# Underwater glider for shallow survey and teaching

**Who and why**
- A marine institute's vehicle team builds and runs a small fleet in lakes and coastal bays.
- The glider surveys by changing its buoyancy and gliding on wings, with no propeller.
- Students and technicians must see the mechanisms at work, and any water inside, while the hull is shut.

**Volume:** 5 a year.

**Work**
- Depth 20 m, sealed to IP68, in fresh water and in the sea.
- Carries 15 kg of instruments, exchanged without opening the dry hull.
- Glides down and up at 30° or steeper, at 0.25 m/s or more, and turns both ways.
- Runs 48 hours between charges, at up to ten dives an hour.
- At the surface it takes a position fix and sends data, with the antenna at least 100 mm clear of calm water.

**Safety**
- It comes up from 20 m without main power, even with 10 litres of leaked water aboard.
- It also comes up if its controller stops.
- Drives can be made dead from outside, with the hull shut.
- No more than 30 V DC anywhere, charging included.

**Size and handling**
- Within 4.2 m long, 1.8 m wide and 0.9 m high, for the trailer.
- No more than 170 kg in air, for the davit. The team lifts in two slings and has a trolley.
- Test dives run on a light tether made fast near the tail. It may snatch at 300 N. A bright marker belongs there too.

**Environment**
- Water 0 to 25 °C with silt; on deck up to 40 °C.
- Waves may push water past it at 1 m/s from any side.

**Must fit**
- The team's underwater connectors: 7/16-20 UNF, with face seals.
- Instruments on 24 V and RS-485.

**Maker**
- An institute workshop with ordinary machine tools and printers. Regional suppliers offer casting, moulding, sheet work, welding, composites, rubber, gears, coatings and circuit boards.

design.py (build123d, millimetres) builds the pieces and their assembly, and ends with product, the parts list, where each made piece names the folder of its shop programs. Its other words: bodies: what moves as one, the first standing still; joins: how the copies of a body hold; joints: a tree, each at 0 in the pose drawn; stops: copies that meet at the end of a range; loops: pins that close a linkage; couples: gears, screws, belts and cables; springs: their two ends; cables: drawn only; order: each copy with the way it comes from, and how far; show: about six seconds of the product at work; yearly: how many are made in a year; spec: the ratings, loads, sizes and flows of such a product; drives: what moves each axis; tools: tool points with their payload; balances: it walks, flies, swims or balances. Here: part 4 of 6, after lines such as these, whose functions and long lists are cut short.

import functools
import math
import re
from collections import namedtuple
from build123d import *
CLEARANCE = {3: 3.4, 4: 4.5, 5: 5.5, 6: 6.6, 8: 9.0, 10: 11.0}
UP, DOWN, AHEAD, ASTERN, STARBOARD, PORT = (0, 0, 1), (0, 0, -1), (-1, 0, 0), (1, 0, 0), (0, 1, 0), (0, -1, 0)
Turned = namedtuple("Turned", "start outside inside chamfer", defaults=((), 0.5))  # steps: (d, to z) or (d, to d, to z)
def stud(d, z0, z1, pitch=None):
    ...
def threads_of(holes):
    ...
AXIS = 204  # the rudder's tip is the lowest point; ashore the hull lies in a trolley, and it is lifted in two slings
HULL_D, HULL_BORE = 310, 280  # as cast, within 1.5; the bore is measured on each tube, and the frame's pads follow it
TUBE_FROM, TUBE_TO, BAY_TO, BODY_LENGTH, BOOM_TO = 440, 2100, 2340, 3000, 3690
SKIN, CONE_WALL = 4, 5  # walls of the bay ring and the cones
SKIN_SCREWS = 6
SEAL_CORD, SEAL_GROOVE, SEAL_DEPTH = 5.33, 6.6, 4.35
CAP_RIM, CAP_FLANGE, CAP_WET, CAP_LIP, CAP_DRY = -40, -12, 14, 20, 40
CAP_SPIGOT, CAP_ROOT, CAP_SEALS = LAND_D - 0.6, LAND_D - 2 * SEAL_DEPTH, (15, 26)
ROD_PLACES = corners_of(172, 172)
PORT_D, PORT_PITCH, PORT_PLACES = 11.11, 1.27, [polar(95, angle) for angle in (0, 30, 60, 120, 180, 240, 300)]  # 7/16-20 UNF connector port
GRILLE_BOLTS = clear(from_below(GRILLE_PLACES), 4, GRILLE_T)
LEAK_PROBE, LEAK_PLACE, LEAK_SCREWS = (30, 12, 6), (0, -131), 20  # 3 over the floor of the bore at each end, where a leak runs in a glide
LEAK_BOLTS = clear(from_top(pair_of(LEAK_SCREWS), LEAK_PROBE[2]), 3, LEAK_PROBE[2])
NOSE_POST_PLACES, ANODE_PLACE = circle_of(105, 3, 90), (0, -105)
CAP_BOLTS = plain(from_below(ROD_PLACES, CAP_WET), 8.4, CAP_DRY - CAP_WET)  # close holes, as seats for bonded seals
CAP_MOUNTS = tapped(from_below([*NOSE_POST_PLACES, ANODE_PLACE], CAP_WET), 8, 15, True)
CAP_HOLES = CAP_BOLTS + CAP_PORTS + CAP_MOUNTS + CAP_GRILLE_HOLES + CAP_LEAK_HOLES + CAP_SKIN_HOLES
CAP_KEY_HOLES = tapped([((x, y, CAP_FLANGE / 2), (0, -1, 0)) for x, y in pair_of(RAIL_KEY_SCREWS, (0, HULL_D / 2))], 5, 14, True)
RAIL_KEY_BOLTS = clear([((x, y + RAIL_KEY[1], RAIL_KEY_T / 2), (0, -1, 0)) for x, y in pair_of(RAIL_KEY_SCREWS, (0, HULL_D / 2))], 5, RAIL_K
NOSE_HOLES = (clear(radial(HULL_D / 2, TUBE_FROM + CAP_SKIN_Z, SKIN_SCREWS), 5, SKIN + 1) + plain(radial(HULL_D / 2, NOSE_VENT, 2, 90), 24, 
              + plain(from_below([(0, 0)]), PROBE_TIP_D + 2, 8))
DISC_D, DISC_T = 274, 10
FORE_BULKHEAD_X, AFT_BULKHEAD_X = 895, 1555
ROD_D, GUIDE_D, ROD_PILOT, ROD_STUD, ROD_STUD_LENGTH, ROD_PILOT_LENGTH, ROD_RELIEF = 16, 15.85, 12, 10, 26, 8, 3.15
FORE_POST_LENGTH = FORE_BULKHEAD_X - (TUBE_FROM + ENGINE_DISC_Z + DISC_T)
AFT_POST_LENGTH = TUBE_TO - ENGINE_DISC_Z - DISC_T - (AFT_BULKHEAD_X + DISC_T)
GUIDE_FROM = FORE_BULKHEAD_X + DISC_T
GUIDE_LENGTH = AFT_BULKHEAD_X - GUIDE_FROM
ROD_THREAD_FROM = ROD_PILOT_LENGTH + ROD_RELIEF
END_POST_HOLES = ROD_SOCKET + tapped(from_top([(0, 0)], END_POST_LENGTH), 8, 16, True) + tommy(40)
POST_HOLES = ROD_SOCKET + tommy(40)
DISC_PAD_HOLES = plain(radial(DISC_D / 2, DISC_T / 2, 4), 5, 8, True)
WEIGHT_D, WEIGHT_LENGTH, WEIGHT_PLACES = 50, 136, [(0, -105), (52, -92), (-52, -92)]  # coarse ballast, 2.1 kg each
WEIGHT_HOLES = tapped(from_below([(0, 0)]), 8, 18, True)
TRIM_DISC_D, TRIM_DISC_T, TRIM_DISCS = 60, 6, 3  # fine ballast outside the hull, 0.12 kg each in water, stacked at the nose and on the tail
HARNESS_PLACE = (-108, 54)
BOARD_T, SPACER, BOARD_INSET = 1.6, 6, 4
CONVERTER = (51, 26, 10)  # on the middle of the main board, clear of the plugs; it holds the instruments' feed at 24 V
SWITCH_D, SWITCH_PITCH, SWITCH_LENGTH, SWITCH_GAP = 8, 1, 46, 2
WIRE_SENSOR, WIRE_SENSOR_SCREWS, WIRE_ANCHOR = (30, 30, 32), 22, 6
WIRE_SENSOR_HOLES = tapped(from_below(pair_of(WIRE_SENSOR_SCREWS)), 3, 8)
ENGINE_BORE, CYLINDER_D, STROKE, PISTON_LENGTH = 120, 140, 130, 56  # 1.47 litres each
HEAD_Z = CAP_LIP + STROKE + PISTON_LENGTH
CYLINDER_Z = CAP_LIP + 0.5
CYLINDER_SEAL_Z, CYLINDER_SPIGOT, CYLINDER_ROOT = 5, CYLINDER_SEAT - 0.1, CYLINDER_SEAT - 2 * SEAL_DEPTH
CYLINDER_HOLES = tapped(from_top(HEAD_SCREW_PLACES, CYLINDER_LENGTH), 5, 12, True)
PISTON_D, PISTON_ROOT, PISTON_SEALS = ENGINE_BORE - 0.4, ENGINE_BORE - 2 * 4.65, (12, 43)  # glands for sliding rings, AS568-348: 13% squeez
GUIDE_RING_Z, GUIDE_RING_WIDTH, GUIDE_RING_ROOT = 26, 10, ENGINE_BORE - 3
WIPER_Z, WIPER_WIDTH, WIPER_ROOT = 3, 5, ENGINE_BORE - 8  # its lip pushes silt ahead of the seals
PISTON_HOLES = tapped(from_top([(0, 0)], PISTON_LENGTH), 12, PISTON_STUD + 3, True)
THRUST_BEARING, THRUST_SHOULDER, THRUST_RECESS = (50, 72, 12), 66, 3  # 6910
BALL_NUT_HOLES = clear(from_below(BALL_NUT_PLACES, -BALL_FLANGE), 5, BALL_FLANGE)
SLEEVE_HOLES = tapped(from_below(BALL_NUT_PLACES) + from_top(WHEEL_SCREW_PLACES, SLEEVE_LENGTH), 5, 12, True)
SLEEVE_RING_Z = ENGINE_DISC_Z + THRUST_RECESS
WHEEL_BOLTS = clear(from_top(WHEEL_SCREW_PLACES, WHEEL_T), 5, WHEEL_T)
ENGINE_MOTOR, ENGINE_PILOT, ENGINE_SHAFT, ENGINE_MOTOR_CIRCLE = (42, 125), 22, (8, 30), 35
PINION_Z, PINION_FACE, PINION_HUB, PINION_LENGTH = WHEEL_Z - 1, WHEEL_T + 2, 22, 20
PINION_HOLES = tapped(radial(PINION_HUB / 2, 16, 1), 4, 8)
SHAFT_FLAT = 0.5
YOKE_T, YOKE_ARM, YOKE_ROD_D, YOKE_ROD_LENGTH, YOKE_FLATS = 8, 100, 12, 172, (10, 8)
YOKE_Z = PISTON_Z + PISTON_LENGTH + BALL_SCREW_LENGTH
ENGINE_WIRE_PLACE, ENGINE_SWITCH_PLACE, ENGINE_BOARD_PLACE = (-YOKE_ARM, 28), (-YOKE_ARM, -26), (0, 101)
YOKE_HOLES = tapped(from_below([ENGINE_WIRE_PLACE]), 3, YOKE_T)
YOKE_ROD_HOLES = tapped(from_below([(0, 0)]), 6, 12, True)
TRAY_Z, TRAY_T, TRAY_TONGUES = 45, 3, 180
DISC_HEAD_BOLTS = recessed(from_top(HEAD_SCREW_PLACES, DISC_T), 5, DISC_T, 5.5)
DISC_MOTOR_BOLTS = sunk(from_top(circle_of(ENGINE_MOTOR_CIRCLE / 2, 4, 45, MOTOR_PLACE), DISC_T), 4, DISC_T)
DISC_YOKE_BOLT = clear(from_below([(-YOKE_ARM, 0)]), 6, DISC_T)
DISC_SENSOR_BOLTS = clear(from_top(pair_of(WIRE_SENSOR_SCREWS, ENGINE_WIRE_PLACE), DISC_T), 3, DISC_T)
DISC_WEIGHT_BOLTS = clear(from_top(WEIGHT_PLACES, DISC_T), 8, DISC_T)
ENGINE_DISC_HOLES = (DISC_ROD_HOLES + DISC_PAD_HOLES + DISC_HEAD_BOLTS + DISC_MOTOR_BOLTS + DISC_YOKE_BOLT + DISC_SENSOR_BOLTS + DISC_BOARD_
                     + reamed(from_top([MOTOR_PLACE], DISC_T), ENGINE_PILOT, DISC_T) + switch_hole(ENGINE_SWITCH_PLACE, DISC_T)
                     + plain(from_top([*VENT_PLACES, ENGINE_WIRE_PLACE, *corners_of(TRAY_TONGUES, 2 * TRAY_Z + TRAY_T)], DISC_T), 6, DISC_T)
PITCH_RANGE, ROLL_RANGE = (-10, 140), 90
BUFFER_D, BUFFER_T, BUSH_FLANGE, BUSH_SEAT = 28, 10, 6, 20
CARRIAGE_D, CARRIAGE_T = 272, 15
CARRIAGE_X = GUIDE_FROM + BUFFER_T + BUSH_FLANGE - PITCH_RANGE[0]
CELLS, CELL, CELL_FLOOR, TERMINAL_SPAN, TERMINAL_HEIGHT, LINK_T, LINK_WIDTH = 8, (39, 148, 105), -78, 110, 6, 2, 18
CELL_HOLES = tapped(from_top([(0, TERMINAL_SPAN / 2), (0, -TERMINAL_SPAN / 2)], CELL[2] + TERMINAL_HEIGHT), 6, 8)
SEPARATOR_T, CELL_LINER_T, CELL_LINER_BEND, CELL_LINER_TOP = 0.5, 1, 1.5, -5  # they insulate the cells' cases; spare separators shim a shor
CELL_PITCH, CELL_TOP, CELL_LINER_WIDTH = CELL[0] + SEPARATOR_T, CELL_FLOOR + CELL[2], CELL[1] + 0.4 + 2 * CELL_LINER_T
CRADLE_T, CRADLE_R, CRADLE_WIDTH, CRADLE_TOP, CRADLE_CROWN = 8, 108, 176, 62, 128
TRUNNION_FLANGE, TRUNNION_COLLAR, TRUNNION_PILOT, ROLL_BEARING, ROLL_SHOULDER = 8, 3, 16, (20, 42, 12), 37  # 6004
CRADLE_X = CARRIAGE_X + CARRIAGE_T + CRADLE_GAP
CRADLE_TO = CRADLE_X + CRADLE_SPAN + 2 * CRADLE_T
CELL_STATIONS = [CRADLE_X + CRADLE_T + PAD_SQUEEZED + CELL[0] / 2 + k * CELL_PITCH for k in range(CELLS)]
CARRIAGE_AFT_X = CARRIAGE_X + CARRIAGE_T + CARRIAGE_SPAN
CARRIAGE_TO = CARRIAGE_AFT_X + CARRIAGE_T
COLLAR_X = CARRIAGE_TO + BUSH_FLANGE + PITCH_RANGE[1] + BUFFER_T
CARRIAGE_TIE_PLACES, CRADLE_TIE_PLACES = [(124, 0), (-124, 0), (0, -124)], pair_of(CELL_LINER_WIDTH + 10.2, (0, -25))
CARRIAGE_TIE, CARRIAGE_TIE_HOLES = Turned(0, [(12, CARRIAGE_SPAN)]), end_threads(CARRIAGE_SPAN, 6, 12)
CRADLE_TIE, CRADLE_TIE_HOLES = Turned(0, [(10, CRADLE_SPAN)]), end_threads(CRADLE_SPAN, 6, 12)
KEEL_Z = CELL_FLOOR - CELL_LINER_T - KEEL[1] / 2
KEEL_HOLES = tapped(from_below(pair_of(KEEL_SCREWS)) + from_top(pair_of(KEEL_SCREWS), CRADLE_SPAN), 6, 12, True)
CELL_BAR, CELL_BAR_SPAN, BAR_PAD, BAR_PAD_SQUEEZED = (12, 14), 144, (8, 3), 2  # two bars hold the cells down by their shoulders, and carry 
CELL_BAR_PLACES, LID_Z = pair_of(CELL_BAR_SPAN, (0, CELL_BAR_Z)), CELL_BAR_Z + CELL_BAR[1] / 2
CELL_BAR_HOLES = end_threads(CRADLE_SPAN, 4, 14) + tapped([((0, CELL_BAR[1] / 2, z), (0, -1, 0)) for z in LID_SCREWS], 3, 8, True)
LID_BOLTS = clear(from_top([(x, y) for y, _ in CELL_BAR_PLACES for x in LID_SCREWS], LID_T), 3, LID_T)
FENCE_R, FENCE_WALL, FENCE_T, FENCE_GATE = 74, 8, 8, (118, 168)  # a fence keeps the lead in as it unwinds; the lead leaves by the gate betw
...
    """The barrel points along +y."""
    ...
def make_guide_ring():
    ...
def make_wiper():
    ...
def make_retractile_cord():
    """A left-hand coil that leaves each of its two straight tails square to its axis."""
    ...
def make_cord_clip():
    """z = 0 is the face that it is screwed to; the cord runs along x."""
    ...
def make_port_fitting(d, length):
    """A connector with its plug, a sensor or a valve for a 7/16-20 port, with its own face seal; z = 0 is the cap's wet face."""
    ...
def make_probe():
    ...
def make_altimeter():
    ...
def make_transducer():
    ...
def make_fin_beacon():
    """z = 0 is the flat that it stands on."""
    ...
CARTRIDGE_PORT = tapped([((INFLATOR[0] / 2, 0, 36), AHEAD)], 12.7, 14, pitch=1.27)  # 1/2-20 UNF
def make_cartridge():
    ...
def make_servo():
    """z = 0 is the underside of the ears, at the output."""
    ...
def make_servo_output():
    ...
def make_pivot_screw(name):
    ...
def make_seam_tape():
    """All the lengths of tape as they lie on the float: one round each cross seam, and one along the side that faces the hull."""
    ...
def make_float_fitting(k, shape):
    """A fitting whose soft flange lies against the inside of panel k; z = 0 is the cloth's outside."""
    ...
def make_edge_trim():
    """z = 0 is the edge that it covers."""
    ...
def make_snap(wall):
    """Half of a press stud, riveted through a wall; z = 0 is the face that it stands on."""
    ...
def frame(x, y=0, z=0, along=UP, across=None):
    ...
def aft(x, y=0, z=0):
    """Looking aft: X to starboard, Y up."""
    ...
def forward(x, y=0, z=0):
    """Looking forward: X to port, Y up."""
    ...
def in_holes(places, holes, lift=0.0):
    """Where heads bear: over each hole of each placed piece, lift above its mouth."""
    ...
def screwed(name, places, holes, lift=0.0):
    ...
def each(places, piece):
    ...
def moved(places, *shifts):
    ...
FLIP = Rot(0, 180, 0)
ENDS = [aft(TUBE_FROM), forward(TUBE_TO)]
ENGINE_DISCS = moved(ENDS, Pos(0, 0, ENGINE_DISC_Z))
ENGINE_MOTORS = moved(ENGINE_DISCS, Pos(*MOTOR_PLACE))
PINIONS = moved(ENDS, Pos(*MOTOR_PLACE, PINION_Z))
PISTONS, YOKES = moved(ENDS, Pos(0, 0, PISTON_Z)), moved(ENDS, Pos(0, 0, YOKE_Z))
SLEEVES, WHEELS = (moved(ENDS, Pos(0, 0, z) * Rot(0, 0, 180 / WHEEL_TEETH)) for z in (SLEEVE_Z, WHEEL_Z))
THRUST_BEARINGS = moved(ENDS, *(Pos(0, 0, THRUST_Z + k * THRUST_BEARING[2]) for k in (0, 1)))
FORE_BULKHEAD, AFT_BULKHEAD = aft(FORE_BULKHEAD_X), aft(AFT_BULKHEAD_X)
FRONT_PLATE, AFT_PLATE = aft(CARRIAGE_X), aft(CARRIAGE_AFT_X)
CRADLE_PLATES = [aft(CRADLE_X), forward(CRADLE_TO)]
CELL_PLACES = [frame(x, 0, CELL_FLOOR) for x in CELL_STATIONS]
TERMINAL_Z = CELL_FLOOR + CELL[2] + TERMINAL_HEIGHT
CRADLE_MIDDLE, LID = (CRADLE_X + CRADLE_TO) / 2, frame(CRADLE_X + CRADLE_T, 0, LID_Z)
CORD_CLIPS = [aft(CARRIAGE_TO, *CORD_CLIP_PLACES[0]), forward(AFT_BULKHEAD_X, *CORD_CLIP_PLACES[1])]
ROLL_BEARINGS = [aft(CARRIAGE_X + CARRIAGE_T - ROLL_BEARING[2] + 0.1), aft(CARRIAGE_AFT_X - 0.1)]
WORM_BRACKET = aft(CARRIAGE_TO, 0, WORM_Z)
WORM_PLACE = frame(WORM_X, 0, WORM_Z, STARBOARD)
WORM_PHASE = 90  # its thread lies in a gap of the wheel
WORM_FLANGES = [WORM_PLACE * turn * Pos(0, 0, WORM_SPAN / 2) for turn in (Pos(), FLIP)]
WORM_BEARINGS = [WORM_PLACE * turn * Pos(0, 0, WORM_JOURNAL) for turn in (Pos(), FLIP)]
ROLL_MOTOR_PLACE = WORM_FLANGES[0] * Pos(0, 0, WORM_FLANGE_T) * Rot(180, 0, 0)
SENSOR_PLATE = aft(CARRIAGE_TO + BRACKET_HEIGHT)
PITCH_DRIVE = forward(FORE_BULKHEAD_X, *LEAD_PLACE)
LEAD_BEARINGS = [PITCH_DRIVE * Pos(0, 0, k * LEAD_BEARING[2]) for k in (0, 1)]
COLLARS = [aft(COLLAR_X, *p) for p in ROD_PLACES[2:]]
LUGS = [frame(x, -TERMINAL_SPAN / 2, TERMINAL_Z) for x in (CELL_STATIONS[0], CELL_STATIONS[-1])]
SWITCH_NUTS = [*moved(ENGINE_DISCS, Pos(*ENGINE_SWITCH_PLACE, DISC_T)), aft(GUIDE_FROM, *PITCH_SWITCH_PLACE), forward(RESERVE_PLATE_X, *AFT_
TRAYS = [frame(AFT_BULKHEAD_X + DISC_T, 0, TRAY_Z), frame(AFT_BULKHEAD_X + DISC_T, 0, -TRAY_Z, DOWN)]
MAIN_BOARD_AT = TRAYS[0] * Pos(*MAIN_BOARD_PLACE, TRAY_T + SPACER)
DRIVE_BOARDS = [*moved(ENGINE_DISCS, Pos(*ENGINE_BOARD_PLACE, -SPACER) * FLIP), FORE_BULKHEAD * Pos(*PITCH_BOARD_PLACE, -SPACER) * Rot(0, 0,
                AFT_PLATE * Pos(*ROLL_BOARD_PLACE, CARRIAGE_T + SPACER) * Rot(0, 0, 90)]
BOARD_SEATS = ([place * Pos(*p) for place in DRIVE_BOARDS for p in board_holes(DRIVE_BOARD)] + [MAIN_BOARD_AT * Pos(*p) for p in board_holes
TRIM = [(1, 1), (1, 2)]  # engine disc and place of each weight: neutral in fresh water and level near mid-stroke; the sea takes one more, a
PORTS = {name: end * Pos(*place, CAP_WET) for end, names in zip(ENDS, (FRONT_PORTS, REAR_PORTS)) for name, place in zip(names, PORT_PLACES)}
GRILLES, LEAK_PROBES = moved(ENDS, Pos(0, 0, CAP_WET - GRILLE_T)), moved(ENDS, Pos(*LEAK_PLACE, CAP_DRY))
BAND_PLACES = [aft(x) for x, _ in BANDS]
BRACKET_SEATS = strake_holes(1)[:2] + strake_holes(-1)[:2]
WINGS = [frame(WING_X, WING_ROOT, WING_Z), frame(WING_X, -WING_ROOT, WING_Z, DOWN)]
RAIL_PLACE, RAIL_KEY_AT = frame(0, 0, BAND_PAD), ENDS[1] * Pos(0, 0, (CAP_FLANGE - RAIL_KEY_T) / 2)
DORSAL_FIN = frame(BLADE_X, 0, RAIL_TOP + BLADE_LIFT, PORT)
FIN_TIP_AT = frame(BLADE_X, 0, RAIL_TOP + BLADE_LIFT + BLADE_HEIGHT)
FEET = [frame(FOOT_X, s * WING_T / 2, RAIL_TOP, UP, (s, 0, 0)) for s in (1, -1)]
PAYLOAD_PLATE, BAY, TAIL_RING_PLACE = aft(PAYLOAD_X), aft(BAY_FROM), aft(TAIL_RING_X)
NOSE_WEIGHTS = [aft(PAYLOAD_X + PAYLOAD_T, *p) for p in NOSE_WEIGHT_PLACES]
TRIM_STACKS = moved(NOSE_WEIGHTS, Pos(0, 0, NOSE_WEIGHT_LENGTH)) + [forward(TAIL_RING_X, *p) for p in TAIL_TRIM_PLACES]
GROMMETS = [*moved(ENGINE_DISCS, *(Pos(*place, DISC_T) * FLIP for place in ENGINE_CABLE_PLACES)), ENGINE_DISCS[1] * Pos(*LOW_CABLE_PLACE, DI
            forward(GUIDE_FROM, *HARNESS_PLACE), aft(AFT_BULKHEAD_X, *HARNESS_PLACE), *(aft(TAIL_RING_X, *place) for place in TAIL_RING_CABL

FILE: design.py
FLOAT_PLACE = Pos(0, 0, AXIS) * FLOAT_PLANE.location
NIPPLE, RELIEF = (FLOAT_PLACE * fitting_seat(k) for k in (NIPPLE_PANEL, RELIEF_PANEL))
FLOAT_TIPS = [FLOAT_PLACE * Plane(FLOAT_BALLS[k][:2], z_dir=PANELS[k].plane.x_dir * side).location for k, side in ((0, -1), (-1, 1))]
STRAP_CLAMP_AT = forward(TAIL_RING_X - STRAP_STACK, STRAP_Y, STRAP_SCREW_Z)
INFLATOR_AT = aft(TAIL_RING_X, *INFLATOR_PLACE) * Rot(180, 0, 0)
COVER, LANYARD = frame(*COVER_PLACE), frame(LANYARD_X, HULL_D / 2, COVER_PLACE[2], UP, STARBOARD)
COVER_SOCKETS = moved(in_holes(COVER, COVER_SNAPS, -COVER_T - 0.1), FLIP)
RUDDER, ELEVATOR = frame(RUDDER_X, 0, 0, DOWN), frame(ELEVATOR_X, 0, 0, STARBOARD, ASTERN)
STOCKS = [RUDDER, ELEVATOR * Rot(0, 0, 180)]
SERVOS = [frame(RUDDER_SERVO_X, 0, -SPINE / 2, DOWN), frame(ELEVATOR_SERVO_X, SPINE / 2, 0, STARBOARD)]
SERVO_ARMS = [SERVOS[0], SERVOS[1] * Rot(0, 0, 180)]
TILLERS = moved(STOCKS, Pos(0, 0, TILLER_Z)) + moved(SERVO_ARMS, Pos(0, 0, TILLER_Z - SPINE / 2))
PIVOTS = moved(TILLERS, Pos(0, TILLER_ARM, TILLER_T))
FINS = [RUDDER * Pos(0, 0, RUDDER_DROP), ELEVATOR, frame(ELEVATOR_X, 0, 0, PORT)]
TAIL_PANEL_NUTS = moved(in_holes(aft(0), TAIL_PANEL_BOLTS, -TAIL_PANEL_T - CONE_WALL - 0.12), FLIP)
CLIPS, MARKER_ROD = [aft(x) * Rot(0, 0, MARKER_DROOP - 90) for x in CLIP_STATIONS], 300
MARKER_CAP_AT = aft(CLIP_STATIONS[1] + CLIP_T, *MARKER_PLACE)
MARKER_SEATS = [forward(CLIP_STATIONS[0], *MARKER_PLACE), MARKER_CAP_AT * Pos(0, 0, MARKER_CAP_LENGTH - MARKER_RECESS)]

if __name__ == "__main__":
    band, liner_strip, fin, tiller, drive_board = make_rear_band(), make_rear_liner(), make_fin(), make_tiller(), make_drive_board()
    connector, lock_nut = make_port_fitting(16, 34), make_lock_nut(8)
    assembly = Compound(children=[
        ENDS[0] * make_front_clear_tube(),  # Front clear tube-1
        ENDS[1] * make_rear_clear_tube(),  # Rear clear tube-1
        *each(ENDS, make_tube_cushion()),  # Tube cushion
        ENDS[0] * make_front_cap(),  # Front cap-1
        ENDS[1] * make_rear_cap(),  # Rear cap-1
        *each(moved(ENDS, *(Pos(0, 0, z + SEAL_GROOVE / 2) for z in CAP_SEALS)), make_o_ring(275, SEAL_CORD)),  # Cap O-ring
        *each(in_holes(ENDS, CAP_BOLTS), ring(14, 8.1, 1)),  # Bonded seal
        *screwed("Cap bolt", ENDS, CAP_BOLTS, 1),  # Cap bolt
        *each([PORTS[name] for name in ("CTD", "payload", "compass", "altimeter", "rudder", "acoustic", "elevator", "inflator", "charge")], connector),  # Bulkhead connector
        *each([PORTS["satellite"], PORTS["radio"]], make_port_fitting(14, 34)),  # Coaxial connector
        PORTS["relief"] * make_port_fitting(18, 16),  # Relief valve-1
        PORTS["depth"] * make_port_fitting(17, 10),  # Depth sensor-1
        PORTS["vent"] * make_port_fitting(12, 4),  # Vent plug-1
        *each(GRILLES, make_grille()),  # Grille
        *screwed("Grille screw", GRILLES, GRILLE_BOLTS),  # Grille screw
        *each(LEAK_PROBES, box_unit(LEAK_PROBE, LEAK_BOLTS)),  # Leak probe
        *screwed("Leak probe screw", LEAK_PROBES, LEAK_BOLTS),  # Leak probe screw
        *each(in_holes(ENDS, CAP_MOUNTS[3:]), ring(36, 8.5, 12, 1)),  # Anode
        *screwed("Anode screw", ENDS, CAP_MOUNTS[3:], 12),  # Anode screw
        # frame
        FORE_BULKHEAD * make_fore_bulkhead(),  # Fore bulkhead-1
        AFT_BULKHEAD * make_aft_bulkhead(),  # Aft bulkhead-1
        *each(ENGINE_DISCS, make_engine_disc()),  # Engine disc
        *each(in_holes([*ENGINE_DISCS, FORE_BULKHEAD], DISC_PAD_HOLES) + in_holes(AFT_BULKHEAD, AFT_PAD_HOLES), make_frame_pad()),  # Frame pad
        *each([aft(GUIDE_FROM, *p) for p in ROD_PLACES], make_guide_rod()),  # Guide rod
        *each([forward(FORE_BULKHEAD_X, *p) for p in ROD_PLACES], make_fore_post()),  # Fore post
        *each([aft(AFT_BULKHEAD_X + DISC_T, *p) for p in ROD_PLACES], make_aft_post()),  # Aft post
        *each(moved(ENGINE_DISCS, *(Pos(*p) * FLIP for p in ROD_PLACES)), make_end_post()),  # End post
        *each([ENGINE_DISCS[end] * Pos(*WEIGHT_PLACES[k]) * FLIP for end, k in TRIM], make_trim_weight()),  # Trim weight
        *[copy for end, k in TRIM for copy in screwed("Weight screw", ENGINE_DISCS[end], DISC_WEIGHT_BOLTS[k:k + 1])],  # Weight screw
        *each(GROMMETS, make_grommet()),  # Grommet
        aft(FORE_BULKHEAD_X, *HARNESS_PLACE) * make_harness_tube(),  # Harness tube-1
        # buoyancy engines
        *each(moved(ENDS, Pos(0, 0, CYLINDER_Z)), make_cylinder()),  # Cylinder
        *each(moved(ENDS, Pos(0, 0, CYLINDER_Z + CYLINDER_SEAL_Z + SEAL_GROOVE / 2)), make_o_ring(127, SEAL_CORD)),  # Cylinder O-ring
        *each(moved(ENDS, Pos(0, 0, HEAD_Z)), make_cylinder_head()),  # Cylinder head
        *screwed("Head screw", ENGINE_DISCS, DISC_HEAD_BOLTS),  # Head screw
        *each(PISTONS, make_piston()),  # Piston
        *each(moved(PISTONS, *(Pos(0, 0, z + SEAL_GROOVE / 2) for z in PISTON_SEALS)), make_o_ring(110.5, SEAL_CORD)),  # Piston O-ring
        *each(moved(PISTONS, Pos(0, 0, WIPER_Z + 0.1)), make_wiper()),  # Piston wiper
        *each(moved(PISTONS, Pos(0, 0, GUIDE_RING_Z + 0.15)), make_guide_ring()),  # Piston guide ring
        *each(moved(PISTONS, Pos(0, 0, PISTON_LENGTH)), make_ball_screw()),  # Ball screw
        *each(SLEEVES, make_ball_nut()),  # Ball nut
        *screwed("Ball nut screw", SLEEVES, BALL_NUT_HOLES),  # Ball nut screw
        *each(SLEEVES, make_nut_sleeve()),  # Nut sleeve
        *each(THRUST_BEARINGS, make_inner_ring(THRUST_BEARING)),  # Nut bearing inner ring
        *each(THRUST_BEARINGS, make_outer_ring(THRUST_BEARING)),  # Nut bearing outer ring
        *each(moved(ENDS, Pos(0, 0, SLEEVE_RING_Z)), make_sleeve_ring()),  # Sleeve ring
        *each(WHEELS, make_engine_wheel()),  # Engine wheel
        *screwed("Wheel screw", WHEELS, WHEEL_BOLTS),  # Wheel screw
        *each(ENGINE_MOTORS, make_gearmotor(ENGINE_MOTOR, ENGINE_PILOT, ENGINE_SHAFT, ENGINE_MOTOR_HOLES)),  # Engine motor
        *each(ENGINE_MOTORS, make_motor_shaft(ENGINE_SHAFT)),  # Engine motor shaft
        *screwed("Engine motor screw", ENGINE_DISCS, DISC_MOTOR_BOLTS),  # Engine motor screw
        *each(PINIONS, make_engine_pinion()),  # Engine pinion
        *screwed("Pinion set screw", PINIONS, PINION_HOLES, 8 - SHAFT_FLAT - (PINION_HUB - ENGINE_SHAFT[0]) / 2),  # Pinion set screw
        *each(YOKES, make_yoke()),  # Yoke
        *each(moved(ENDS, Pos(0, 0, YOKE_Z + YOKE_T)), lock_nut),  # Yoke nut
        *each(moved(ENGINE_DISCS, Pos(-YOKE_ARM, 0, DISC_T)), make_yoke_rod()),  # Yoke rod
        *screwed("Yoke rod screw", ENGINE_DISCS, DISC_YOKE_BOLT),  # Yoke rod screw
        *each([*moved(ENGINE_DISCS, Pos(*ENGINE_WIRE_PLACE) * FLIP), FORE_BULKHEAD * Pos(*PITCH_WIRE_PLACE) * FLIP], box_unit(WIRE_SENSOR, WIRE_SENSOR_HOLES)),  # Draw-wire position sensor
        *each(in_holes(YOKES, YOKE_HOLES) + in_holes(FRONT_PLATE, CARRIAGE_WIRE_HOLE), make_wire_anchor()),  # Wire anchor
        *screwed("Wire sensor screw", ENGINE_DISCS, DISC_SENSOR_BOLTS),  # Wire sensor screw
        *screwed("Wire sensor screw", FORE_BULKHEAD, PITCH_SENSOR_BOLTS),  # Wire sensor screw
        *each([*moved(ENDS, Pos(*ENGINE_SWITCH_PLACE, YOKE_Z - STROKE / 2 - SWITCH_GAP) * FLIP), forward(CARRIAGE_X + PITCH_RANGE[0] - SWITCH_GAP, *PITCH_SWITCH_PLACE),
               aft(CARRIAGE_TO + PITCH_RANGE[1] + SWITCH_GAP, *AFT_SWITCH_PLACE)], make_switch()),  # Limit switch
        *each(SWITCH_NUTS, make_switch_nut()),  # Switch nut
        # pitch drive and carriage
        PITCH_DRIVE * make_pitch_block(),  # Pitch block-1
        *screwed("Pitch block screw", FORE_BULKHEAD, BLOCK_BOLTS),  # Pitch block screw
        PITCH_DRIVE * Pos(0, 0, BLOCK_LENGTH) * make_stepper(),  # Pitch stepper-1
        PITCH_DRIVE * Pos(0, 0, BLOCK_LENGTH) * FLIP * Rot(0, 0, 90) * make_motor_shaft(NEMA_SHAFT),  # Pitch stepper shaft-1
        *screwed("Stepper screw", PITCH_DRIVE * Pos(0, 0, BLOCK_LENGTH), STEPPER_HOLES),  # Stepper screw
        PITCH_DRIVE * Pos(0, 0, COUPLING_Z) * ring(COUPLING[0], NEMA_SHAFT[0], COUPLING[1], 0.5, COUPLING_HOLES),  # Coupling-1
        *screwed("Coupling set screw", PITCH_DRIVE * Pos(0, 0, COUPLING_Z), COUPLING_HOLES, 6 - SHAFT_FLAT - (COUPLING[0] - NEMA_SHAFT[0]) / 2),  # Coupling set screw
        PITCH_DRIVE * make_lead_screw(),  # Lead screw-1
        *each(LEAD_BEARINGS, make_inner_ring(LEAD_BEARING)),  # Lead bearing inner ring
        *each(LEAD_BEARINGS, make_outer_ring(LEAD_BEARING)),  # Lead bearing outer ring
        PITCH_DRIVE * Pos(0, 0, LEAD_JOURNAL) * make_bearing_nut(),  # Bearing nut-1
        aft(CARRIAGE_X, *LEAD_PLACE) * make_lead_nut(),  # Lead nut-1
        *screwed("Lead nut screw", FRONT_PLATE, LEAD_NUT_BOLTS),  # Lead nut screw
        *each([aft(x, *p) for x in (GUIDE_FROM, COLLAR_X - BUFFER_T) for p in ROD_PLACES[2:]], make_buffer()),  # Buffer
        *each(COLLARS, ring(BUFFER_D, ROD_D, COLLAR_T, 0.5, COLLAR_HOLES)),  # Stop collar
        *screwed("Collar set screw", COLLARS, COLLAR_HOLES, 8 - (BUFFER_D - GUIDE_D) / 2),  # Collar set screw
        FRONT_PLATE * make_carriage_front_plate(),  # Carriage front plate-1
        AFT_PLATE * make_carriage_aft_plate(),  # Carriage aft plate-1
        *each([*(aft(CARRIAGE_X, *p) for p in ROD_PLACES[2:]), *(forward(CARRIAGE_TO, *p) for p in ROD_PLACES[2:])], make_guide_bush()),  # Guide bush
        *each([aft(CARRIAGE_X + CARRIAGE_T, *p) for p in CARRIAGE_TIE_PLACES], make_carriage_tie()),  # Carriage tie
        *screwed("Carriage screw", FRONT_PLATE, FRONT_TIE_BOLTS),  # Carriage screw
        *screwed("Carriage screw", AFT_PLATE, AFT_TIE_BOLTS),  # Carriage screw
        *each([*(forward(CARRIAGE_X + CARRIAGE_T + STOP_PROUD, *p) for p in STOP_PLACES), aft(CRADLE_X - STOP_PROUD, 0, -STOP_R)], make_dowel(STOP_D, 16)),  # Roll stop pin
        aft(CARRIAGE_AFT_X - FENCE_T) * make_lead_fence(),  # Lead fence-1
        *screwed("Fence screw", AFT_PLATE, FENCE_BOLTS),  # Fence screw
        aft(CARRIAGE_TO + CORD_LIFT, *CORD_PLACE) * make_retractile_cord(),  # Retractile cord-1
        forward(AFT_BULKHEAD_X, *CORD_PLACE) * make_cord_guide(),  # Cord guide-1
        *screwed("Cord guide screw", AFT_BULKHEAD, CORD_GUIDE_BOLT),  # Cord guide screw
        *each(CORD_CLIPS, make_cord_clip()),  # Cord clip
        *screwed("Cord clip screw", CORD_CLIPS, CORD_CLIP_BOLT),  # Cord clip screw
        # roll cradle, cells and worm drive
        *each(CRADLE_PLATES, make_cradle_plate()),  # Cradle plate
        aft(CRADLE_X + CRADLE_T, 0, KEEL_Z) * make_keel(),  # Keel-1
        *each([aft(CRADLE_X + CRADLE_T, *p) for p in CRADLE_TIE_PLACES], make_cradle_tie()),  # Cradle tie
        *screwed("Cradle screw", CRADLE_PLATES, CRADLE_BOLTS),  # Cradle screw
        forward(CRADLE_X) * make_trunnion(),  # Trunnion-1
        aft(CRADLE_TO) * make_drive_trunnion(),  # Drive trunnion-1
        *screwed("Trunnion screw", CRADLE_PLATES, CRADLE_TRUNNION_BOLTS),  # Trunnion screw
        *each(ROLL_BEARINGS, make_inner_ring(ROLL_BEARING)),  # Roll bearing inner ring
        *each(ROLL_BEARINGS, make_outer_ring(ROLL_BEARING)),  # Roll bearing outer ring
        *each(moved(CRADLE_PLATES, Pos(0, CELL_FLOOR + CELL[2] / 2, CRADLE_T)), make_cell_pad()),  # Cell pad
        *each(CELL_PLACES, make_cell()),  # Battery cell
        *each([aft(x + CELL[0] / 2, 0, CELL_FLOOR + CELL[2] / 2) for x in CELL_STATIONS[:-1]], make_cell_separator()),  # Cell separator
        frame(CRADLE_MIDDLE, 0, CELL_FLOOR - CELL_LINER_T, UP, STARBOARD) * make_cell_liner(),  # Cell liner-1
        *each([aft(CRADLE_X + CRADLE_T, *p) for p in CELL_BAR_PLACES], make_cell_bar()),  # Cell bar
        *each([frame(CRADLE_MIDDLE, s * (CELL[1] - BAR_PAD[0]) / 2, CELL_TOP + BAR_PAD_SQUEEZED, DOWN) for s in (1, -1)], make_bar_pad()),  # Bar pad
        *screwed("Cell bar screw", CRADLE_PLATES, CRADLE_BAR_BOLTS),  # Cell bar screw
        LID * make_terminal_cover(),  # Terminal cover-1
        *screwed("Terminal cover screw", LID, LID_BOLTS),  # Terminal cover screw
        *each([frame(x + CELL_PITCH / 2, (-1) ** k * TERMINAL_SPAN / 2, TERMINAL_Z) for k, x in enumerate(CELL_STATIONS[:-1])], make_cell_link()),  # Cell link
        *each(LUGS, make_cable_lug()),  # Cable lug

        *screwed("Terminal screw", CELL_PLACES, CELL_HOLES, LINK_T),  # Terminal screw
        aft(CRADLE_X + CRADLE_T, 0, PROTECTION_Z) * box_unit(PROTECTION, PROTECTION_HOLES),  # Battery protection-1
        *screwed("Protection screw", CRADLE_PLATES[0], CRADLE_PROTECTION_BOLTS),  # Protection screw
        aft(WORM_X) * make_worm_wheel(),  # Worm wheel-1
        frame(WORM_X + WHEEL_PIN_Z, -WORM_WHEEL_HUB / 2, 0, STARBOARD) * make_dowel(WHEEL_PIN_D, WORM_WHEEL_HUB),  # Wheel pin-1
        aft(CRADLE_TO + DRIVE_TRUNNION_LENGTH - MAGNET[1]) * turned(Turned(0, [MAGNET], chamfer=0.2)),  # Sensor magnet-1
        WORM_BRACKET * make_worm_bracket(),  # Worm bracket-1
        *screwed("Worm bracket screw", WORM_BRACKET, BRACKET_BOLTS),  # Worm bracket screw
        WORM_PLACE * Rot(0, 0, WORM_PHASE) * make_worm(),  # Worm-1
        *each(WORM_BEARINGS, make_inner_ring(WORM_BEARING)),  # Worm bearing inner ring
        *each(WORM_BEARINGS, make_outer_ring(WORM_BEARING)),  # Worm bearing outer ring
        *each(WORM_FLANGES, make_worm_flange()),  # Worm flange
        *screwed("Worm flange screw", WORM_FLANGES, FLANGE_BOLTS),  # Worm flange screw
        ROLL_MOTOR_PLACE * make_gearmotor(ROLL_MOTOR, ROLL_PILOT, ROLL_SHAFT, ROLL_MOTOR_HOLES),  # Roll motor-1
        ROLL_MOTOR_PLACE * Rot(0, 0, -WORM_PHASE) * make_motor_shaft(ROLL_SHAFT),  # Roll motor shaft-1
        *screwed("Roll motor screw", WORM_FLANGES[0], FLANGE_MOTOR_BOLTS),  # Roll motor screw
        *screwed("Worm set screw", WORM_PLACE * Rot(0, 0, WORM_PHASE), WORM_SET_HOLE, 5 - SHAFT_FLAT - (WORM_NECK - ROLL_SHAFT[0]) / 2),  # Worm set screw
        SENSOR_PLATE * make_sensor_plate(),  # Sensor plate-1
        SENSOR_PLATE * Pos(0, 0, SENSOR_PLATE_T) * turned(Turned(0, [ANGLE_SENSOR]), ANGLE_SENSOR_HOLES),  # Roll encoder-1
        *screwed("Sensor screw", SENSOR_PLATE, SENSOR_BOLTS + SENSOR_PLATE_BOLTS),  # Sensor screw
        # electronics
        aft(AFT_BULKHEAD_X - RESERVE[2], 0, RESERVE_Z) * box_unit(RESERVE, corner=12),  # Reserve pack-1
        aft(RESERVE_PLATE_X) * make_reserve_plate(),  # Reserve plate-1
        aft(RESERVE_PLATE_X + RESERVE_PLATE_T, 0, RESERVE_Z) * make_reserve_pad(),  # Reserve pad-1
        *screwed("Reserve pack screw", aft(RESERVE_PLATE_X), RESERVE_BOLTS),  # Reserve pack screw
        aft(AFT_BULKHEAD_X - REED_PROUD, *REED_PLACE) * make_switch(),  # Power switch-1
        frame(KEY_X, 0, RAIL_TOP) * hex_unit(Turned(-KEY_REACH, [(KEY_D, 0), (26, 8)], chamfer=1), 30, 0, 7),  # Power switch plug-1
        *each(TRAYS, make_tray()),  # Tray
        *screwed("Tray screw", TRAYS, TRAY_BOLTS),  # Tray screw
        TRAYS[1] * Pos(*MODEM_PLACES[0], TRAY_T) * box_unit(MODEM, MODEM_HOLES),  # Satellite modem-1
        TRAYS[1] * Pos(*MODEM_PLACES[1], TRAY_T) * box_unit(MODEM, MODEM_HOLES),  # Radio modem-1
        *screwed("Modem screw", TRAYS[1], TRAY_MODEM_BOLTS),  # Modem screw
        MAIN_BOARD_AT * make_main_board(),  # Main board-1
        MAIN_BOARD_AT * Pos(0, 0, BOARD_T) * box_unit(CONVERTER),  # Instrument converter-1
        *each(DRIVE_BOARDS, drive_board),  # Drive board
        *each(moved(BOARD_SEATS, Pos(0, 0, -SPACER)), ring(6, 3.2, SPACER)),  # Board spacer
        *each(moved(BOARD_SEATS, Pos(0, 0, BOARD_T)), make_screw(SCREWS["Board screw"])),  # Board screw
        # nose
        aft(0) * make_nose_cone(),  # Nose cone-1
        *screwed("Nose cone screw with thread lock", aft(0), NOSE_HOLES[:SKIN_SCREWS]),  # Nose cone screw with thread lock
        *each([aft(PAYLOAD_X + PAYLOAD_T, *p) for p in NOSE_POST_PLACES], make_nose_post()),  # Nose post
        PAYLOAD_PLATE * make_payload_plate(),  # Payload plate-1
        *screwed("Payload plate screw", PAYLOAD_PLATE, PAYLOAD_POST_BOLTS + PAYLOAD_PROBE_BOLT),  # Payload plate screw
        forward(PAYLOAD_X) * make_probe(),  # CTD probe-1
        aft(PAYLOAD_X + PAYLOAD_T, 0, ALTIMETER_Z) * make_altimeter(),  # Altimeter-1
        aft(PAYLOAD_X + PAYLOAD_T, *COMPASS_PLACE) * box_unit(COMPASS, COMPASS_HOLES),  # Compass-1
        *screwed("Nose sensor screw", PAYLOAD_PLATE, PAYLOAD_SENSOR_BOLTS),  # Nose sensor screw
        aft(0) * make_nose_foam(),  # Nose foam-1
        *each(NOSE_WEIGHTS, make_nose_weight()),  # Nose weight
        *screwed("Nose weight screw", PAYLOAD_PLATE, PAYLOAD_WEIGHT_BOLTS),  # Nose weight screw
        *each(moved(TRIM_STACKS, *(Pos(0, 0, k * TRIM_DISC_T) for k in range(TRIM_DISCS))), make_trim_disc()),  # Trim disc
        *each(moved(TRIM_STACKS, Pos(0, 0, TRIM_DISCS * TRIM_DISC_T)), make_screw(SCREWS["Trim disc screw"])),  # Trim disc screw
        # bands, wings and rail
        BAND_PLACES[0] * make_front_band(),  # Front band-1
        *each(BAND_PLACES[1:], band),  # Rear band
        BAND_PLACES[0] * Rot(0, 0, 90 - LINER_ARC / 2) * make_front_liner(),  # Front liner-1
        *each(moved(BAND_PLACES[1:], Rot(0, 0, 90 - LINER_ARC / 2)), liner_strip),  # Rear liner
        *[place * ring(*BAND_SPRINGS) for x, width in BANDS for place in in_holes(aft(x), band_holes(width)[:1])],  # Band disc springs
        *[copy for x, width in BANDS for copy in screwed("Band clamp screw", aft(x), band_holes(width)[:1], BAND_SPRINGS[2])],  # Band clamp screw
        frame(0) * make_starboard_bracket(),  # Starboard bracket-1
        frame(0) * make_port_bracket(),  # Port bracket-1
        *each(in_holes(frame(0), BRACKET_SEATS, -STRAKE_SEAT), ring(LIMITER_D, CLEARANCE[8], STRAKE_SEAT, 0.3)),  # Bracket sleeve
        *each(in_holes(frame(0), BRACKET_SEATS), ring(*WASHER)),  # Bracket washer
        *screwed("Bracket screw", frame(0), BRACKET_SEATS, WASHER[2]),  # Bracket screw
        *each(WINGS, make_wing()),  # Wing
        *screwed("Wing bolt", frame(0), strake_holes(1)[2:4] + strake_holes(-1)[2:4], WING_T),  # Wing bolt
        *each(in_holes(frame(0), strake_holes(1)[4:] + strake_holes(-1)[4:], -14), make_dowel(WING_DOWEL, 24)),  # Wing dowel
        RAIL_PLACE * make_top_rail(),  # Top rail-1
        *screwed("Rail screw", RAIL_PLACE, RAIL_BOLTS),  # Rail screw
        RAIL_KEY_AT * make_rail_key(),  # Rail key-1
        *screwed("Rail key screw", RAIL_KEY_AT, RAIL_KEY_BOLTS),  # Rail key screw
        frame(STROBE_X, 0, RAIL_TOP) * turned(Turned(-RAIL[1], [(8, 0), (26, 22), (26, 12, 32)])),  # Strobe-1
        *each(FEET, make_fin_foot()),  # Fin foot
        DORSAL_FIN * make_dorsal_fin(),  # Dorsal fin-1
        DORSAL_FIN * Pos(WING_DOWEL_X, ANTENNA_Y, WING_T / 2 - ANTENNA[2]) * box_unit((ANTENNA[0] - 0.4, ANTENNA[1] - 0.4, ANTENNA[2]), corner=6),  # Antenna-1
        FIN_TIP_AT * make_fin_beacon(),  # Fin beacon-1
        *screwed("Fin beacon screw", FIN_TIP_AT, FIN_BEACON_BOLTS),  # Fin beacon screw
        *screwed("Dorsal fin bolt", FEET[0], FOOT_BLADE_BOLTS),  # Dorsal fin bolt
        *each(in_holes(FEET[1], FOOT_BLADE_BOLTS), lock_nut),  # Dorsal fin nut
        frame(TRANSDUCER_X, 0, RAIL_TOP) * make_transducer(),  # Acoustic modem-1
        *screwed("Rail fitting screw", FEET, FOOT_BOLTS),  # Rail fitting screw
        *screwed("Rail fitting screw", frame(TRANSDUCER_X, 0, RAIL_TOP), TRANSDUCER_HOLES),  # Rail fitting screw
        # float bay
        BAY * make_bay_ring(),  # Bay ring-1
        *screwed("Bay ring screw", BAY, BAY_BOLTS),  # Bay ring screw
        *each(in_holes(BAY, CHARGE_SOCKET), hex_unit(Turned(-SOCKET_REACH, [(PORT_D, 0), (16, 12)]), 19, 0, 5)),  # Charge socket
        *each(in_holes(BAY, ISOLATING_SOCKET), hex_unit(Turned(-SOCKET_REACH, [(PORT_D, 0), (16, 12)]), 19, 0, SOCKET_HEX)),  # Isolating socket
        *each(in_holes(BAY, ISOLATING_SOCKET, SOCKET_HEX), turned(ISOLATING_PLUG)),  # Isolating plug
        aft(HATCH[1]) * Rot(0, 0, 90 - EDGE_TRIM_ANGLE) * make_edge_trim(),  # Edge trim-1
        TAIL_RING_PLACE * make_tail_ring(),  # Tail ring-1
        INFLATOR_AT * box_unit(INFLATOR, INFLATOR_HOLES + CARTRIDGE_PORT),  # Inflator-1
        *screwed("Inflator screw", TAIL_RING_PLACE, INFLATOR_BOLTS),  # Inflator screw
        *each(in_holes(INFLATOR_AT, CARTRIDGE_PORT), make_cartridge()),  # Gas cartridge
        FLOAT_PLACE * make_float_panel_a(),  # Float panel A-1
        FLOAT_PLACE * make_float_panel_b(),  # Float panel B-1
        FLOAT_PLACE * make_float_panel_c(),  # Float panel C-1
        FLOAT_PLACE * make_float_panel_d(),  # Float panel D-1
        FLOAT_PLACE * make_float_panel_e(),  # Float panel E-1
        FLOAT_PLACE * make_float_panel_f(),  # Float panel F-1
        FLOAT_PLACE * make_float_panel_g(),  # Float panel G-1
        FLOAT_TIPS[0] * make_port_float_tip(),  # Port float tip-1
        FLOAT_TIPS[1] * make_starboard_float_tip(),  # Starboard float tip-1
        FLOAT_PLACE * make_seam_tape(),  # Seam tape-1
        frame(0, STRAP_Y) * make_float_strap(),  # Float strap-1
        STRAP_CLAMP_AT * make_strap_clamp(),  # Strap clamp-1
        *screwed("Strap screw", STRAP_CLAMP_AT, STRAP_CLAMP_BOLTS),  # Strap screw
        NIPPLE * make_float_fitting(NIPPLE_PANEL, Turned(-4, [(NIPPLE_D - 0.2, 3), (7, NIPPLE_LENGTH)], [(4, NIPPLE_LENGTH)])),  # Hose nipple-1
        RELIEF * make_float_fitting(RELIEF_PANEL, Turned(-16, [(RELIEF_D - 0.2, 8)], chamfer=1)),  # Float relief valve-1
        COVER * make_float_cover(),  # Float cover-1
        LANYARD * make_lanyard(),  # Lanyard-1
        *each(in_holes(LANYARD, LANYARD_HOLES), ring(*LANYARD_WASHER)),  # Lanyard washer
        *screwed("Lanyard screw", LANYARD, LANYARD_HOLES[:1], LANYARD_WASHER[2]),  # Lanyard screw
        frame(LANYARD_X, LANYARD_REACH, COVER_PLACE[2] - COVER_T - 0.03, DOWN) * make_screw(SCREWS["Cover screw"]),  # Cover screw-1
        *each(in_holes(LANYARD, LANYARD_HOLES[1:], LANYARD_WASHER[2]), make_lock_nut(4)),  # Lanyard nut
        *each(in_holes(BAY, BAY_SNAPS), make_snap(SKIN)),  # Snap stud
        *each(COVER_SOCKETS, make_snap(COVER_T)),  # Snap socket
        # tail
        aft(SPINE_FROM) * make_spine_foot(),  # Spine foot-1
        *screwed("Tail ring screw", aft(SPINE_FROM), SPINE_FOOT_BOLTS),  # Tail ring screw
        aft(0) * make_spine(),  # Spine-1
        *screwed("Spine screw", aft(0), SPINE_BOLTS),  # Spine screw
        aft(SPINE_TO) * make_boom_socket(),  # Boom socket-1
        *each(moved(STOCKS, Pos(0, 0, SPINE / 2), FLIP * Pos(0, 0, SPINE / 2)), make_stock_bush()),  # Stock bush
        *each(STOCKS, make_stock_hub()),  # Stock hub
        *each(SERVOS, make_servo()),  # Servo
        *each(SERVO_ARMS, make_servo_output()),  # Servo output
        *screwed("Servo screw with thread lock", SERVOS, SERVO_BOLTS),  # Servo screw with thread lock
        *each(TILLERS, tiller),  # Tiller
        *screwed("Tiller set screw", TILLERS[:2], TILLER_SET_HOLE, 10 - STOCK_FLAT - (TILLER_BOSS - STOCK_D) / 2),  # Tiller set screw
        *screwed("Servo set screw", TILLERS[2:], TILLER_SET_HOLE, 8 - STOCK_FLAT - (TILLER_BOSS - HUB_D) / 2),  # Servo set screw
        PIVOTS[2] * Pos(PUSH_RODS["Rudder"] / 2, 0, PIVOT_PLAY / 2) * make_rudder_rod(),  # Rudder rod-1
        PIVOTS[1] * Pos(PUSH_RODS["Elevator"] / 2, 0, PIVOT_PLAY / 2) * make_elevator_rod(),  # Elevator rod-1
        *each(PIVOTS[::2], make_pivot_screw("Rudder")),  # Rudder pivot screw
        *each(PIVOTS[1::2], make_pivot_screw("Elevator")),  # Elevator pivot screw
        aft(0) * make_tail_cone(),  # Tail cone-1
        aft(0) * make_tail_panel(),  # Tail panel-1
        *screwed("Tail panel screw", aft(0), TAIL_PANEL_BOLTS),  # Tail panel screw
        *each(TAIL_PANEL_NUTS, make_lock_nut(4)),  # Tail panel nut
        *screwed("Tail cone screw with thread lock", aft(0), TAIL_BOLTS),  # Tail cone screw with thread lock
        STOCKS[0] * make_rudder_stock(),  # Rudder stock-1
        STOCKS[1] * make_elevator_stock(),  # Elevator stock-1
        FINS[0] * fin,  # Rudder-1
        *each(FINS[1:], fin),  # Elevator
        *each(moved(FINS, Pos(0, FIN_PIN[1] / 2, FIN_PIN_Z) * Rot(90, 0, 0)), make_dowel(*FIN_PIN)),  # Fin pin
        aft(BOOM_FROM) * make_boom(),  # Boom-1
        aft(BOOM_FROM) * make_boom_plug(),  # Boom plug-1
        aft(BOOM_TO - BOOM_CAP_T) * make_boom_cap(),  # Boom cap-1
        *screwed("Boom cap screw", aft(BOOM_FROM), BOOM_CAP_BOLTS),  # Boom cap screw
        forward(BOOM_TO - BOOM_CAP_T - BOOM_CAP_PLUG) * turned(Turned(-12, [(6, 0), BEACON], chamfer=1)),  # Recovery beacon-1
        *screwed("Boom screw", aft(SPINE_TO), SOCKET_BOLTS),  # Boom screw
        *each(CLIPS, make_marker_clip()),  # Marker clip
        *screwed("Clip screw", CLIPS, CLIP_HOLES[:1]),  # Clip screw
        aft(MARKER_X, *MARKER_PLACE) * make_marker_sleeve(),  # Marker sleeve-1
        aft(MARKER_X, *MARKER_PLACE) * make_marker_reel(),  # Marker reel-1
        aft(MARKER_X + REEL_LENGTH, *MARKER_PLACE) * make_marker_float(),  # Marker float-1
        MARKER_CAP_AT * make_marker_cap_sleeve(),  # Marker cap sleeve-1
        MARKER_CAP_AT * make_marker_cap(),  # Marker cap-1
        aft((sum(seat.position.X for seat in MARKER_SEATS) + MARKER_ROD) / 2, *MARKER_PLACE) * turned(Turned(-MARKER_ROD, [(8, 0)])),  # Marker rod-1
        *each(MARKER_SEATS, ring(*MARKER_WASHER)),  # Marker washer
        *each(moved(MARKER_SEATS, Pos(0, 0, MARKER_WASHER[2])), lock_nut),  # Marker nut
    ])


# ---------------------------------------------------------------- the product

def made(folder, material, finish, holes=(), studs=(), **more):
    threads = threads_of(holes) + list(studs)
    return {"folder": folder, "material": material, "finish": finish, **({"threads": threads} if threads else {}), **more}


def bought(name, finish, material, grams=None, holes=(), studs=(), **more):
    threads = threads_of(holes) + list(studs)
    return {"bought": name, "finish": finish, "material": material, **({"grams": grams} if grams else {}), **({"threads": threads} if threads else {}), **more}


def standard(name):
    return {"bought": name, "material": STAINLESS, "finish": "stainless steel"}


def copies(name, *numbers):
    return [f"{name}-{k}" for k in numbers]


def run(name, count, lot=0):
    """The lot-th run of count copies."""
    return copies(name, *range(lot * count + 1, (lot + 1) * count + 1))


def point(place, *at):
    return [round(v, 3) for v in (place * Pos(*at)).position]


def way(place, direction=UP):
    return [round(v, 5) for v in (place * Pos(direction)).position - place.position]


def put(names, direction=None, travel=40, **more):
    return {"put": [names] if isinstance(names, str) else names, **({"from": list(direction), "travel": travel} if direction else {}), **more}


def put_each(name, places, travel=30, first=1):
    """One step a copy, each along its own axis."""
    return [put(f"{name}-{k}", way(place), travel) for k, place in enumerate(places, first)]


def group(name, *steps):
    return {"group": name, "steps": list(steps)}


ALUMINIUM, SHEET_ALUMINIUM, STAINLESS, ACETAL, LAMINATE = "aluminium 6061-T6", "aluminium 5052-H32", "stainless steel 316", "acetal (POM)", "phenolic laminate"
BRONZE = "phosphor bronze"
BLUE, CARBON, ANODISED, BLACK = "#3f6db0 plastic", "#333335 paint", "aluminium", "#1d1d20 paint"
FLOAT_YELLOW, PANEL_NAMES = "#ffb030 plastic", [f"Float panel {letter}" for letter in "ABCDEFG"]
ROD_STUDS = lambda z: [stud(ROD_STUD, z + ROD_THREAD_FROM, z + ROD_STUD_LENGTH)]
PORT_STUD = [stud(PORT_D, 0, CAP_DRY - CAP_WET + 14, PORT_PITCH)]
SWITCH_STUD = [stud(SWITCH_D, 0, SWITCH_LENGTH - 6, SWITCH_PITCH)]
ENGINE_MOTOR_NAME = "brushed DC motor 42 mm with planetary gears, 24 V 25 W, 1.2 N m at 120 rpm, with encoder, suppression and a 0.1 N m holding brake on its rotor"
ROLL_MOTOR_NAME = "brushed DC motor 32 mm with planetary gears, 24 V 15 W, 1 N m at 100 rpm, with encoder and suppression"
STEPPER_NAME = "stepper motor NEMA 23, 24 V 1.5 A, 1 N m, with encoder"
SERVO_NAME = "sealed underwater servo 24 V 20 W, 6 N m, with absolute encoder"
BALL_SCREW_NAME, LEAD_SCREW_NAME = "ball screw 16 x 5 with SFU1605 nut, ends machined", "stainless lead screw Tr16x2 with bronze flange nut, ends machined"
LEAD_BEARING_NAME = "stainless angular contact bearing S7001, 12 x 28 x 8"  # the hull is dry but sweats: the lead screw and all that sits on it are of like metal

PIECES = {
    "Front clear tube": made("front_clear_tube", "acrylic", "clear"),
    "Rear clear tube": made("rear_clear_tube", "acrylic", "clear"),
    "Tube cushion": made("tube_cushion", "foam", "light grey plastic"),
    "Harness tube": made("harness_tube", "PVC", "grey plastic"),
    "Front cap": made("front_cap", ALUMINIUM, "#c4c7ca paint", CAP_HOLES),
    "Rear cap": made("rear_cap", ALUMINIUM, BLACK, CAP_HOLES + CAP_KEY_HOLES),
    "Grille": made("grille", SHEET_ALUMINIUM, ANODISED),
    "Nose cone": made("nose_cone", "HDPE", BLUE),
    "Tail cone": made("tail_cone", "HDPE", BLUE),
    "Tail panel": made("tail_panel", "PC", "clear"),
    "Fore bulkhead": made("fore_bulkhead", ALUMINIUM, ANODISED, FORE_BULKHEAD_HOLES),
    "Aft bulkhead": made("aft_bulkhead", ALUMINIUM, ANODISED, AFT_BULKHEAD_HOLES),
    "Engine disc": made("engine_disc", ALUMINIUM, ANODISED, ENGINE_DISC_HOLES),
    "Frame pad": made("frame_pad", ACETAL, "white plastic"),
    "Guide rod": made("guide_rod", STAINLESS, "stainless steel", studs=[stud(ROD_STUD, -ROD_THREAD_FROM, -ROD_STUD_LENGTH), *ROD_STUDS(GUIDE_LENGTH)]),
    "Fore post": made("fore_post", STAINLESS, "stainless steel", POST_HOLES, ROD_STUDS(FORE_POST_LENGTH)),

    "Aft post": made("aft_post", STAINLESS, "stainless steel", POST_HOLES, ROD_STUDS(AFT_POST_LENGTH)),
    "End post": made("end_post", ALUMINIUM, ANODISED, END_POST_HOLES),
    "Trim weight": made("trim_weight", "mild steel S235", "zinc steel", WEIGHT_HOLES),
    "Nose weight": made("nose_weight", STAINLESS, "stainless steel", NOSE_WEIGHT_HOLES),
    "Trim disc": made("trim_disc", STAINLESS, "stainless steel"),
    "Nose foam": made("nose_foam", "foam", "#d8d2b8 plastic"),
    "Cylinder": made("cylinder", ALUMINIUM, ANODISED, CYLINDER_HOLES),
    "Cylinder head": made("cylinder_head", ALUMINIUM, ANODISED),
    "Piston": made("piston", ALUMINIUM, ANODISED, PISTON_HOLES),
    "Nut sleeve": made("nut_sleeve", "steel C45", "blackened steel", SLEEVE_HOLES),
    "Sleeve ring": made("sleeve_ring", "steel C45", "blackened steel"),
    "Engine wheel": made("engine_wheel", "steel C45", "zinc steel"),
    "Engine pinion": made("engine_pinion", "alloy steel 42CrMo4", "blackened steel", PINION_HOLES),
    "Yoke": made("yoke", ALUMINIUM, ANODISED, YOKE_HOLES),
    "Yoke rod": made("yoke_rod", STAINLESS, "stainless steel", YOKE_ROD_HOLES),
    "Pitch block": made("pitch_block", ALUMINIUM, ANODISED, BLOCK_HOLES),
    "Buffer": made("buffer", "rubber NBR", "black rubber"),
    "Carriage front plate": made("carriage_front_plate", ALUMINIUM, ANODISED, FRONT_PLATE_HOLES),
    "Carriage aft plate": made("carriage_aft_plate", ALUMINIUM, ANODISED, AFT_PLATE_HOLES),
    "Guide bush": made("guide_bush", ACETAL, "white plastic"),
    "Carriage tie": made("carriage_tie", ALUMINIUM, ANODISED, CARRIAGE_TIE_HOLES),
    "Lead fence": made("lead_fence", ACETAL, "white plastic", FENCE_HOLES),
    "Cradle plate": made("cradle_plate", STAINLESS, "stainless steel", CRADLE_HOLES),
    "Keel": made("keel", STAINLESS, "stainless steel", KEEL_HOLES),
    "Cradle tie": made("cradle_tie", STAINLESS, "stainless steel", CRADLE_TIE_HOLES),
    "Trunnion": made("trunnion", STAINLESS, "stainless steel", TRUNNION_HOLES),
    "Drive trunnion": made("drive_trunnion", STAINLESS, "stainless steel", DRIVE_TRUNNION_HOLES),
    "Cell pad": made("cell_pad", "foam", "black rubber"),
    "Cell link": made("cell_link", "copper", "copper"),
    "Cell separator": made("cell_separator", "PET", "white plastic"),
    "Cell liner": made("cell_liner", "PC", "clear"),
    "Cell bar": made("cell_bar", LAMINATE, "brown plastic", CELL_BAR_HOLES),
    "Bar pad": made("bar_pad", "foam", "black rubber"),
    "Terminal cover": made("terminal_cover", "PC", "clear"),
    "Cord guide": made("cord_guide", ACETAL, "white plastic", CORD_GUIDE_HOLES),
    "Worm wheel": made("worm_wheel", BRONZE, "bronze"),
    "Worm": made("worm", "alloy steel 42CrMo4", "steel", WORM_HOLES),
    "Worm bracket": made("worm_bracket", ALUMINIUM, BLACK, BRACKET_HOLES),
    "Worm flange": made("worm_flange", ALUMINIUM, BLACK),
    "Sensor plate": made("sensor_plate", SHEET_ALUMINIUM, ANODISED),
    "Reserve plate": made("reserve_plate", SHEET_ALUMINIUM, ANODISED, RESERVE_PLATE_HOLES),
    "Reserve pad": made("reserve_pad", "foam", "black rubber"),
    "Tray": made("tray", SHEET_ALUMINIUM, ANODISED, TRAY_BOARD_HOLES),
    "Main board": made("main_board", "FR4", "#3f9a5c plastic"),
    "Drive board": made("drive_board", "FR4", "#3f9a5c plastic"),
    "Nose post": made("nose_post", ALUMINIUM, ANODISED, NOSE_POST_HOLES, [stud(8, NOSE_POST_LENGTH + 2.5, NOSE_POST_LENGTH + 13)]),
    "Payload plate": made("payload_plate", SHEET_ALUMINIUM, ANODISED),
    "Front band": made("front_band", ALUMINIUM, "#4c4c4e paint", band_holes(BANDS[0][1])),
    "Rear band": made("rear_band", ALUMINIUM, ANODISED, band_holes(BANDS[1][1])),
    "Front liner": made("front_liner", "rubber EPDM", "black rubber"),
    "Rear liner": made("rear_liner", "rubber EPDM", "grey rubber"),
    "Starboard bracket": made("starboard_bracket", ACETAL, "#f0ede2 plastic", strake_holes(1)),
    "Port bracket": made("port_bracket", ACETAL, "#f0ede2 plastic", strake_holes(-1)),
    "Wing": made("wing", LAMINATE, CARBON),
    "Dorsal fin": made("dorsal_fin", LAMINATE, "#1c1c1e paint", BLADE_TIP_HOLES),
    "Fin foot": made("fin_foot", ALUMINIUM, BLACK),
    "Top rail": made("top_rail", ALUMINIUM, "#2e2c33 paint", RAIL_HOLES),
    "Rail key": made("rail_key", ALUMINIUM, BLACK),
    "Bay ring": made("bay_ring", SHEET_ALUMINIUM, BLACK, BAY_LANYARD_HOLE + CHARGE_SOCKET + ISOLATING_SOCKET),
    "Tail ring": made("tail_ring", ALUMINIUM, BLACK, TAIL_RING_HOLES),
    **{name: made(name.lower().replace(" ", "_"), "fabric", FLOAT_YELLOW) for name in PANEL_NAMES},  # nylon, coated with polyurethane on both sides
    "Port float tip": made("port_float_tip", "TPU", FLOAT_YELLOW),
    "Starboard float tip": made("starboard_float_tip", "TPU", FLOAT_YELLOW),
    "Float strap": made("float_strap", "fabric", FLOAT_YELLOW),  # coated webbing, 10 kN
    "Strap clamp": made("strap_clamp", SHEET_ALUMINIUM, ANODISED),
    "Float cover": made("float_cover", "PC", "#8e9474 plastic"),
    "Lanyard": made("lanyard", "rubber EPDM", "black rubber"),
    "Spine foot": made("spine_foot", ALUMINIUM, ANODISED, SPINE_FOOT_HOLES),
    "Spine": made("spine", ALUMINIUM, ANODISED, SPINE_HOLES),
    "Boom socket": made("boom_socket", ALUMINIUM, CARBON, SOCKET_HOLES),
    "Stock bush": made("stock_bush", ACETAL, "white plastic"),
    "Stock hub": made("stock_hub", STAINLESS, "stainless steel"),
    "Tiller": made("tiller", STAINLESS, "stainless steel", TILLER_HOLES),
    "Rudder rod": made("rudder_rod", BRONZE, "bronze"),
    "Elevator rod": made("elevator_rod", BRONZE, "bronze"),
    "Rudder stock": made("rudder_stock", STAINLESS, "stainless steel"),
    "Elevator stock": made("elevator_stock", STAINLESS, "stainless steel"),
    "Rudder": made("fin", "ASA", "#3a3a3c plastic"),
    "Elevator": made("fin", "ASA", "#3a3a3c plastic"),
    "Boom": made("boom", LAMINATE, CARBON),
    "Boom plug": made("boom_plug", LAMINATE, "brown plastic", BOOM_PLUG_HOLES),
    "Boom cap": made("boom_cap", LAMINATE, CARBON, BOOM_CAP_HOLES),
    "Marker clip": made("marker_clip", ALUMINIUM, CARBON, CLIP_HOLES),
    "Marker sleeve": made("marker_sleeve", STAINLESS, "stainless steel"),
    "Marker cap sleeve": made("marker_cap_sleeve", STAINLESS, "stainless steel"),
    "Marker reel": made("marker_reel", "HDPE", "#f4602c plastic"),  # solid, as the tether chafes it
    "Marker float": made("marker_float", "foam", "#24449a paint"),  # rigid closed-cell PVC, like the nose foam: a scratch lets no water in
    "Marker cap": made("marker_cap", "foam", "#35a862 paint"),

    **{name: standard(designation) for name, designation in SCREWS.items()},
    **{name: standard("ISO7040 M8") for name in ("Yoke nut", "Dorsal fin nut", "Marker nut")},
    "Lanyard nut": standard("ISO10511 M4"), "Tail panel nut": standard("ISO10511 M4"), "Switch nut": standard("ISO4035 M8x1"),
    "Bracket washer": standard("ISO7089 M8"),
